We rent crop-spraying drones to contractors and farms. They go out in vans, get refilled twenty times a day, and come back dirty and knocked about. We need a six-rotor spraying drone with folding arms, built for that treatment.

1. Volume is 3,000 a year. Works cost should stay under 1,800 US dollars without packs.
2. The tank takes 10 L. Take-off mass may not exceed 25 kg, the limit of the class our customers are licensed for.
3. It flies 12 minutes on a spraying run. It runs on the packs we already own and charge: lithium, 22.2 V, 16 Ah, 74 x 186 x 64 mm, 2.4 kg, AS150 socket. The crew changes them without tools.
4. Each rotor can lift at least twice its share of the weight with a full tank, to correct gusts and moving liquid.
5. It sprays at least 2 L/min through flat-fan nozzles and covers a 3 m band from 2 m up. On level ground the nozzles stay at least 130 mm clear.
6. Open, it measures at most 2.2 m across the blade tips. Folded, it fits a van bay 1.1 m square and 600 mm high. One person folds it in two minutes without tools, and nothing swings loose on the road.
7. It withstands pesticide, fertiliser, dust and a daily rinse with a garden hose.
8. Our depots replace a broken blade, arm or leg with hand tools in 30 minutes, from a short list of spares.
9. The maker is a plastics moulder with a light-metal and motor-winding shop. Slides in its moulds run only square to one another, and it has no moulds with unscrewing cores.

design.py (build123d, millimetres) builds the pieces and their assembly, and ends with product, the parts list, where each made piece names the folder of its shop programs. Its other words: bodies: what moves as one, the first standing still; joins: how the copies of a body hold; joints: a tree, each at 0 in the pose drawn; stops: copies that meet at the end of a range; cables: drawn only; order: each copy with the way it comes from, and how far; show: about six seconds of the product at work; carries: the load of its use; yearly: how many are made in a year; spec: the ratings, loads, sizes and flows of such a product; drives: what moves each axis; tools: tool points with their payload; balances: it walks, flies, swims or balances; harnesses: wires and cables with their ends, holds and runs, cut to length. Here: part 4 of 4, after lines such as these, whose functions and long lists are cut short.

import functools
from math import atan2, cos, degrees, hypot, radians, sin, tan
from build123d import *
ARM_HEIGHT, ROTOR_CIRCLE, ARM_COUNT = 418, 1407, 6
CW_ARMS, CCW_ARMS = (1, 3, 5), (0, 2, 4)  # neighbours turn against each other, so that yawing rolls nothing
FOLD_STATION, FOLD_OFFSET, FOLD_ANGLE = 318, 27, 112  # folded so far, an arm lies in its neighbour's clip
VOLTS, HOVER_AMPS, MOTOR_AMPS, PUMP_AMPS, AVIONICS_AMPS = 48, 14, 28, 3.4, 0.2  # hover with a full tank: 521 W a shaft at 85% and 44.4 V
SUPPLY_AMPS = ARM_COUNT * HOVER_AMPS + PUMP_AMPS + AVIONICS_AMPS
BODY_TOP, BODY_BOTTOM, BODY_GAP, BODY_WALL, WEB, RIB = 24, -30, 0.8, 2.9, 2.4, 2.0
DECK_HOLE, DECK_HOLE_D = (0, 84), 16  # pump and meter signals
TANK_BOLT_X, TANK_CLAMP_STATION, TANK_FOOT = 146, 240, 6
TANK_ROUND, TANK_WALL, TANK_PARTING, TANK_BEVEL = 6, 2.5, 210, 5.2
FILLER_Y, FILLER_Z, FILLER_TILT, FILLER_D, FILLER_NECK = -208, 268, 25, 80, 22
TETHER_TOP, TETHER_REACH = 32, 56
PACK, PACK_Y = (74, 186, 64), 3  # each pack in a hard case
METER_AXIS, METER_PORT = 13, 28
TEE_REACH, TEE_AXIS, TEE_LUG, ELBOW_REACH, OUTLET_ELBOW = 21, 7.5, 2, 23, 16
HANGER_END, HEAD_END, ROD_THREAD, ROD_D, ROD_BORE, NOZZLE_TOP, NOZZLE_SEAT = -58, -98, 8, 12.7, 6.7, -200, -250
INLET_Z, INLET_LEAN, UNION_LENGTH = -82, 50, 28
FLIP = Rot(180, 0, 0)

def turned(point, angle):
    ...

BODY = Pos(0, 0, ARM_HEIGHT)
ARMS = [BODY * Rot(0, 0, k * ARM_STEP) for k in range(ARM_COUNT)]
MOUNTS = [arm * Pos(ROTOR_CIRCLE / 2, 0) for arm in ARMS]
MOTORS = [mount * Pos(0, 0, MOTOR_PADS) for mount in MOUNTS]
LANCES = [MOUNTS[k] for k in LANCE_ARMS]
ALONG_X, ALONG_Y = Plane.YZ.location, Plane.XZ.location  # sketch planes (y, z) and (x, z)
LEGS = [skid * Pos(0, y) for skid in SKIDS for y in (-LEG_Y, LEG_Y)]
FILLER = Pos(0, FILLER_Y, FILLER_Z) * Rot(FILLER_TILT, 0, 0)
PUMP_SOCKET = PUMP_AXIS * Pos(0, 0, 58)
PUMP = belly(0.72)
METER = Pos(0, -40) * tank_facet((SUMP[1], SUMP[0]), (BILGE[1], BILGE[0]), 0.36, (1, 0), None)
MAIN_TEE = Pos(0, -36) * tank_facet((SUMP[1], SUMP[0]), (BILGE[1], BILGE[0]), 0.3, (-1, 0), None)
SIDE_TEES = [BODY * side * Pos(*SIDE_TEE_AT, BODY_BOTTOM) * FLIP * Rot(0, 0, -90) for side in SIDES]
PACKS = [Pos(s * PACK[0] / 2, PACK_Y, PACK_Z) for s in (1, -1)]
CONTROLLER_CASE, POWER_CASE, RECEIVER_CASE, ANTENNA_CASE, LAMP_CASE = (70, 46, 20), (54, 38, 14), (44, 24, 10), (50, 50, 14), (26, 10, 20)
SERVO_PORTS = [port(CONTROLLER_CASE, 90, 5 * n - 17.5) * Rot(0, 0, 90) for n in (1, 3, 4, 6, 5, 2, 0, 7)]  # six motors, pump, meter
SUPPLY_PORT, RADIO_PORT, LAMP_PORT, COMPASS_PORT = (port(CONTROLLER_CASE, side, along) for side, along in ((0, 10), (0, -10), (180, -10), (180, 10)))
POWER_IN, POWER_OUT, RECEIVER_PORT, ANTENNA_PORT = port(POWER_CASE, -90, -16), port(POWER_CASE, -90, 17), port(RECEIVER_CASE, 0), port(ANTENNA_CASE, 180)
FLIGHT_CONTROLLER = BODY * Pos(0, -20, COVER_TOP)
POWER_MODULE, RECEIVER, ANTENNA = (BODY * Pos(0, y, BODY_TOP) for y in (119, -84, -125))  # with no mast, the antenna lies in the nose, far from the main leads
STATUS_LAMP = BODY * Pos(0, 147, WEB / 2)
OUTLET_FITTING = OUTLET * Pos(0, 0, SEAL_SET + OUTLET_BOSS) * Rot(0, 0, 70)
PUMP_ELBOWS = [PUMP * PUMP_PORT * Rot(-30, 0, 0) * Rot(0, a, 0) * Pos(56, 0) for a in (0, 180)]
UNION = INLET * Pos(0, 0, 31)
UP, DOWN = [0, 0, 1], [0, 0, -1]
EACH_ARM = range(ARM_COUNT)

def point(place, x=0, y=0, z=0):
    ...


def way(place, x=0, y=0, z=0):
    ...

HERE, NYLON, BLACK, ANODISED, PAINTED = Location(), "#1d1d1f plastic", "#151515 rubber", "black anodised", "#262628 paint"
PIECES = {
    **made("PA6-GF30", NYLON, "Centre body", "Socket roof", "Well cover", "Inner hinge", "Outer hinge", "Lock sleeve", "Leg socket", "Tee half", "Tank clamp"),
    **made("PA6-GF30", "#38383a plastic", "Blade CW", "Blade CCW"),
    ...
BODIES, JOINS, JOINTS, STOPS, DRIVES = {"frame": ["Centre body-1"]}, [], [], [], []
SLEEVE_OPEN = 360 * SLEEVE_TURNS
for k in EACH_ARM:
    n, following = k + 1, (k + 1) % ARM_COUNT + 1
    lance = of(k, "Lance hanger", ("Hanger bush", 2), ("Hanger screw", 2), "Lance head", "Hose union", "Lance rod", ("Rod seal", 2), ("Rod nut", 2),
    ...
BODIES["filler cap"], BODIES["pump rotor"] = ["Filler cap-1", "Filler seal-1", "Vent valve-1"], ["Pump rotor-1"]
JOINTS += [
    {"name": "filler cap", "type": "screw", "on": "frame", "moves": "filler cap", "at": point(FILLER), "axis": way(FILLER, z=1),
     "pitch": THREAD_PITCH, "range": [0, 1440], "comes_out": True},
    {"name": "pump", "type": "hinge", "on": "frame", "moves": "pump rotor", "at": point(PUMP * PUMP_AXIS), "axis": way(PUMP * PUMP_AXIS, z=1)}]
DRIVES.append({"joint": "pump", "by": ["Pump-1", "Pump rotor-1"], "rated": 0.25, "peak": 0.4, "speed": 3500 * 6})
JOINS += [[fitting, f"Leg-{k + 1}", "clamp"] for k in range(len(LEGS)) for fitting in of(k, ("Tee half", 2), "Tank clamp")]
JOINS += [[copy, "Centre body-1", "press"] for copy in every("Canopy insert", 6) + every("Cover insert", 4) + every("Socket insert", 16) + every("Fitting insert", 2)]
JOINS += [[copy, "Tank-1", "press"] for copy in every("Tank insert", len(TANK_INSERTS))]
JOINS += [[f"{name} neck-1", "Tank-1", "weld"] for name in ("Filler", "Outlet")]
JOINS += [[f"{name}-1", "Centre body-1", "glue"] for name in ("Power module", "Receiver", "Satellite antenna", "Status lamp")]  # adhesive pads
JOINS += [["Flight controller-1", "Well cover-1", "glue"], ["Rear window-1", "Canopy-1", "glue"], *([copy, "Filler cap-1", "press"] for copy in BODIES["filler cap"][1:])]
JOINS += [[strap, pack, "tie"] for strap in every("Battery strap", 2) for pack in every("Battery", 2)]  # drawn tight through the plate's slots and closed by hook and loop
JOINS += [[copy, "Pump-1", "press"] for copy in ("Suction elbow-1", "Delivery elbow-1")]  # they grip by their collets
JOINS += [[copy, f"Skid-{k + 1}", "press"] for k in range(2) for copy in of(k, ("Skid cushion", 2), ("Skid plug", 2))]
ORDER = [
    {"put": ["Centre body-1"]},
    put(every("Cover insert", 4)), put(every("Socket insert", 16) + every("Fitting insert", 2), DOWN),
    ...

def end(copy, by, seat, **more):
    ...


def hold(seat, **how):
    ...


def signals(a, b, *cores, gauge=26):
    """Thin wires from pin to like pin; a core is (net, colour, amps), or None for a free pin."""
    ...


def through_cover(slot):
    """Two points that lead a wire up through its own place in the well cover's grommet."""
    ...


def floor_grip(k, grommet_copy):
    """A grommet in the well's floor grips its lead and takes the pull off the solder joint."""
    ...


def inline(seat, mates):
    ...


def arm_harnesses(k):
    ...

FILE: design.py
def patch(name, start, socket, length, via, *cores):
    """A lead from one of the units under the canopy to the flight controller."""
    return {"name": name, "after": PILOT, "ends": {"unit": start, "fc": end(PILOT, "JST GH 6", socket, keyed="label")},
            "runs": [{"via": ["unit", length, *(point(BODY, *p) for p in via), "fc"], "cover": "twisted"}], "wires": signals("unit", "fc", *cores)}


def hose(name, diameter, start, finish, run, **holds):
    return {"name": name, "after": "@lance 4", "ends": {"a": start, "b": finish}, "holds": holds, "runs": [["a", *run, "b"]],
            "cables": [{"kind": f"white PU hose {diameter}x{HOSE_BORES[diameter]}", "d": diameter, "from": "a", "to": "b"}]}


def tee_port(k, heading):
    return end(f"Hose tee-{k + 1}", "fitting", (MAIN_TEE, *SIDE_TEES)[k] * Rot(0, 0, heading) * Pos(TEE_REACH, 0, TEE_AXIS) * ALONG_X)


def mouth(copy, place, reach):
    return end(copy, "fitting", place * Pos(0, reach) * Rot(-90 if reach > 0 else 90, 0, 0))


def lance_hose(k, start, length, *via):
    """It hangs clear under the fold bolt; a rear arm's hose comes from the side and is tied to the inner arm."""
    n, arm = k + 1, ARMS[k]
    tie = {"tie": hold(arm * Pos(215, 7, -21.5) * Rot(0, 94, 0), tie=f"Inner arm-{n}")} if via else {}
    return hose(f"Lance hose {n}", 8, start, end(f"Hose union-{n}", "fitting", MOUNTS[k] * UNION * Pos(0, 0, UNION_LENGTH / 2)),
                [length, *([*via, "tie", 486] if via else []), point(arm, FOLD_STATION, 0, -44), point(arm, 600, 0, -38)], **tie)


PILOT, HOSE_BORES = "Flight controller-1", {8: 5, 10: 6.5}
SERVO_SOCKETS = [FLIGHT_CONTROLLER * at for at in SERVO_PORTS]
FIVE_VOLTS = [("+5V", "red", 0.1), ("GND", "black", 0.1)]
PUMP_SUPPLY = [("GND", "silicone black", PUMP_AMPS), ("VPUMP", "silicone red", PUMP_AMPS)]
PUMP_PLUG = Pos(52, 68, 359) * Rot(0, 0, 28) * ALONG_X
PACK_SOCKETS = [at * Pos(0, PACK[1] / 2, 40) * Rot(-90, 0, 0) for at in PACKS]
HARNESSES = [
    *(harness for k in EACH_ARM for harness in arm_harnesses(k)),
    # soldered to the board before it goes in; plus and minus lie together with half a twist, so that their fields cancel at the compass, and clear of the packs' way out
    {"name": "Battery leads", "after": "Deck grommet-1",
     "ends": {"plus": {"board": "Power board-1", "ref": "J7", "out": DOWN}, "minus": {"board": "Power board-1", "ref": "J8", "out": DOWN},
              **{name: end(f"Battery-{k + 1}", "AS150", PACK_SOCKETS[k], after="Battery strap-1", keyed="either pack fits")
                 for k, name in enumerate(("lower", "upper"))}},
     "holds": {**{f"{pad} grip": floor_grip(k, f"Floor grommet-{k + 1}") for k, pad in enumerate(("plus", "minus"))},
               **{f"{pad} tie": hold(LEGS[2] * Pos(*turned((13.8, 0), side), station), tie="Leg-3", after="Tank bolt-1")
                  for pad, side, station in (("plus", -125, 324), ("minus", -90, 318))}},
     "runs": [["plus", 5, "plus grip", 190, [-20, 10, 355], [-44, 20, 360], [-84, 60, 355], [-114, 80, 343],
               "plus tie", 190, [-138, 105, 298], [-105, 150, 305], [-62, 158, 310], "upper"],
              ["minus", 5, "minus grip", 215, [-20, 0, 354], [-44, 20, 352], [-78, 66, 353], [-118, 88, 343],
               "minus tie", 280, [-146, 108, 296], [-108, 158, 305], [-60, 168, 310], [0, 168, 310], "lower"],
              ["upper", 120, [0, 161, 310], "lower"]],
     "wires": [[net, a, b, f"AWG6 silicone {colour}", SUPPLY_AMPS]
               for net, a, b, colour in (("VBAT", "plus.1", "upper.2", "red"), ("MID", "upper.1", "lower.2", "black"), ("GND", "lower.1", "minus.1", "black"))]},
    {"name": "Pump feed", "after": "Deck grommet-1",
     "ends": {"board": {"board": "Power board-1", "ref": "J9", "out": DOWN}, "plug": inline(PUMP_PLUG * FLIP, "Spray.feed")},
     "holds": {"grip": floor_grip(2, "Pump grommet-1")},
     "runs": [["board", 5, "grip"], {"via": ["grip", 60, "plug"], "cover": "braid"}],
     "wires": signals("board", "plug", *PUMP_SUPPLY, gauge=18)},
    {"name": "Avionics supply", "after": "Root grommet-6",
     "ends": {"board": {"board": "Power board-1", "ref": "J10"}, "module": end("Power module-1", "solder", POWER_MODULE * POWER_IN, pitch=3, after=PILOT)},
     "runs": [{"via": ["board", 188, point(BODY, 0, -20, 14), point(BODY, 0, 20, 8), *through_cover(None), point(BODY, -10, 60, 42), "module"], "cover": "twisted"}],
     "wires": signals("board", "module", ("GND", "silicone black", AVIONICS_AMPS), ("VAUX", "silicone red", AVIONICS_AMPS), gauge=22)},
    patch("Five volts", end("Power module-1", "JST GH 6", POWER_MODULE * POWER_OUT), FLIGHT_CONTROLLER * SUPPLY_PORT, 130, [(40, 50, 36), (52, 5, 36)],
          *[("+5V", "red", 0.6)] * 2, ("VOLTAGE", "yellow", 0.01), None, *[("GND", "black", 0.6)] * 2),
    patch("Radio", end("Receiver-1", "JST GH 6", RECEIVER * RECEIVER_PORT), FLIGHT_CONTROLLER * RADIO_PORT, 88, [(46, -74, 32), (54, -45, 36)],
          *FIVE_VOLTS, ("SBUS", "white", 0.01), ("TELEMETRY", "yellow", 0.01)),
    patch("Compass", end("Satellite antenna-1", "lead", ANTENNA * ANTENNA_PORT, pitch=1.2), FLIGHT_CONTROLLER * COMPASS_PORT, 120, [(-44, -108, 33), (-52, -45, 36)],
          *FIVE_VOLTS, ("CAN_H", "yellow", 0.01), ("CAN_L", "green", 0.01)),
    patch("Lamp", end("Status lamp-1", "lead", STATUS_LAMP * Pos(-6, 0, LAMP_CASE[2]), pitch=1.2), FLIGHT_CONTROLLER * LAMP_PORT, 195,
          [(-22, 144, 33), (-38, 120, 32), (-52, 5, 36)],
          *FIVE_VOLTS, ("LAMP", "white", 0.01)),
    {"name": "Spray", "after": PILOT,
     "ends": {"feed": inline(PUMP_PLUG, "Pump feed.plug"), "pump": end("Pump-1", "Superseal 4", PUMP * PUMP_SOCKET),
              "meter": end("Flow meter-1", "lead", METER * Pos(-15.5, 0, METER_AXIS) * Rot(0, 0, 180) * ALONG_X, pitch=1.2),
              **{name: end(PILOT, "Dupont 3", at, keyed="numbered sleeve") for name, at in zip(("rate", "flow"), SERVO_SOCKETS[ARM_COUNT:])}},
     "holds": {"fork": hold(BODY * Pos(*DECK_HOLE, BODY_TOP + 5)),
               **{name: hold(LEGS[1] * Pos(0, 13.6, station), tie="Leg-2") for name, station in (("top", 320), ("middle", 280), ("low", 175))}},
     "runs": [["rate", 80, point(BODY, 16, 55, 42), "fork"], ["flow", 80, point(BODY, -16, 55, 46), "fork"],
              {"via": ["fork", 235, [0, 84, 395], [50, 92, 365], [110, 92, 355], "top"], "cover": "braid"},
              {"via": ["feed", 105, [105, 90, 350], "top"], "cover": "braid"},
              {"via": ["top", 41, "middle", 110, point(LEGS[1], 0, 19, TANK_CLAMP_STATION), "low"], "cover": "braid"},
              {"via": ["low", 300, [170, 130, 140], [50, 220, 148], "pump"], "cover": "braid"},
              {"via": ["low", 205, [165, 40, 145], [115, -35, 140], "meter"], "cover": "twisted"}],
     "wires": [*signals("feed", "pump", *PUMP_SUPPLY, gauge=18),
               ["GND", "rate.1", "pump.3", "AWG22 silicone black", 0.01], ["RATE", "rate.3", "pump.4", "AWG22 silicone white", 0.01],
               *signals("flow", "meter", *FIVE_VOLTS[::-1], ("FLOW", "yellow", 0.01))]},
    hose("Outlet hose", 10, end("Outlet elbow-1", "fitting", OUTLET_FITTING * Pos(ELBOW_REACH, 0, OUTLET_ELBOW) * ALONG_X),
         mouth("Flow meter-1", METER * Pos(0, 0, METER_AXIS), -METER_PORT), [148, [50, -128, 85]]),
    hose("Suction hose", 10, mouth("Flow meter-1", METER * Pos(0, 0, METER_AXIS), METER_PORT), mouth("Suction elbow-1", PUMP_ELBOWS[0], ELBOW_REACH), [86]),
    hose("Delivery hose", 8, mouth("Delivery elbow-1", PUMP_ELBOWS[1], ELBOW_REACH), tee_port(0, 90), [88]),
    hose("Right riser", 8, tee_port(0, 180), tee_port(1, 180), [505, [10, -36, 84], [85, -36, 88], [150, -36, 150], [176, -36, 215], [156, -36, 340]]),
    hose("Left riser", 8, tee_port(0, 0), tee_port(2, 0), [350, [-150, -36, 172], [-178, -38, 225], [-178, -62, 320], [-156, -72, 366]]),
    lance_hose(0, tee_port(1, 90), 523), lance_hose(1, tee_port(1, 0), 180, [142, 75, 378], [100, 145, 380]),
    lance_hose(2, tee_port(2, 180), 210, [-144, 70, 378], [-100, 145, 380]), lance_hose(3, tee_port(2, 90), 523),
]


def all_arms(joint, value):
    return {f"{joint} {k + 1}": value for k in EACH_ARM}


def spinning(turns):
    return {f"rotor {k + 1}": 360 * turns * (-1 if k in CW_ARMS else 1) for k in EACH_ARM}


def stowed_blades(angle):
    return {f"blade {k + 1}{side}": s * angle for k in EACH_ARM for side, s in (("a", 1), ("b", -1))}


product = {
    "name": "Agricultural spraying hexacopter, 10 L",
    "yearly": 3000,
    "pieces": PIECES,
    "bodies": BODIES,
    "joins": JOINS,
    "joints": JOINTS,
    "stops": STOPS,
    "drives": DRIVES,
    "tools": [{"on": "Tank-1", "at": [0, 0, TANK_PARTING], "payload_kg": 10}],  # a full tank; the take-off limit of 25 kg leaves about 8
    "balances": True,
    "harnesses": HARNESSES,
    "cables": [{"d": 3, "finish": BLACK, "through": [
        ["filler cap", point(FILLER, 0, -3, TETHER_TOP), way(FILLER, y=-1)], ["frame", point(FILLER, 0, -TETHER_REACH, TETHER_TOP / 2), way(FILLER, z=-1)],
        ["frame", point(FILLER, 0, -FILLER_D / 2 - 3, 1.6), way(FILLER, y=1)]]}],
    "order": ORDER,
    "carries": [{"on": ["Tank-1"], "newtons": 100}],
    "show": [
        {"move": {**spinning(6), "pump": 2160}, "seconds": 3, "steady": True},
        {"move": {**all_arms("sleeve", SLEEVE_OPEN), **stowed_blades(85)}, "seconds": 1},
        {"move": all_arms("fold", FOLD_ANGLE), "seconds": 2}],
    "spec": {"grams": 16400, "volts": 44.4, "watts": 3850, "run_hours": 0.2,
             "loads": [{"on": "Motor mount-1", "newtons": 126, "way": UP, "at": point(MOTORS[0])}], "flows": [
        {"of": "water", "bar": 0, "in": [0, 0, TANK_PARTING], "out": point(OUTLET_FITTING, ELBOW_REACH - 3, 0, OUTLET_ELBOW), "bore": 1},
        {"of": "water", "bar": 3.5, "in": point(LANCES[0] * UNION, z=UNION_LENGTH / 2 - 3), "out": point(LANCES[0], z=NOZZLE_SEAT - 3), "bore": 4}]},
}
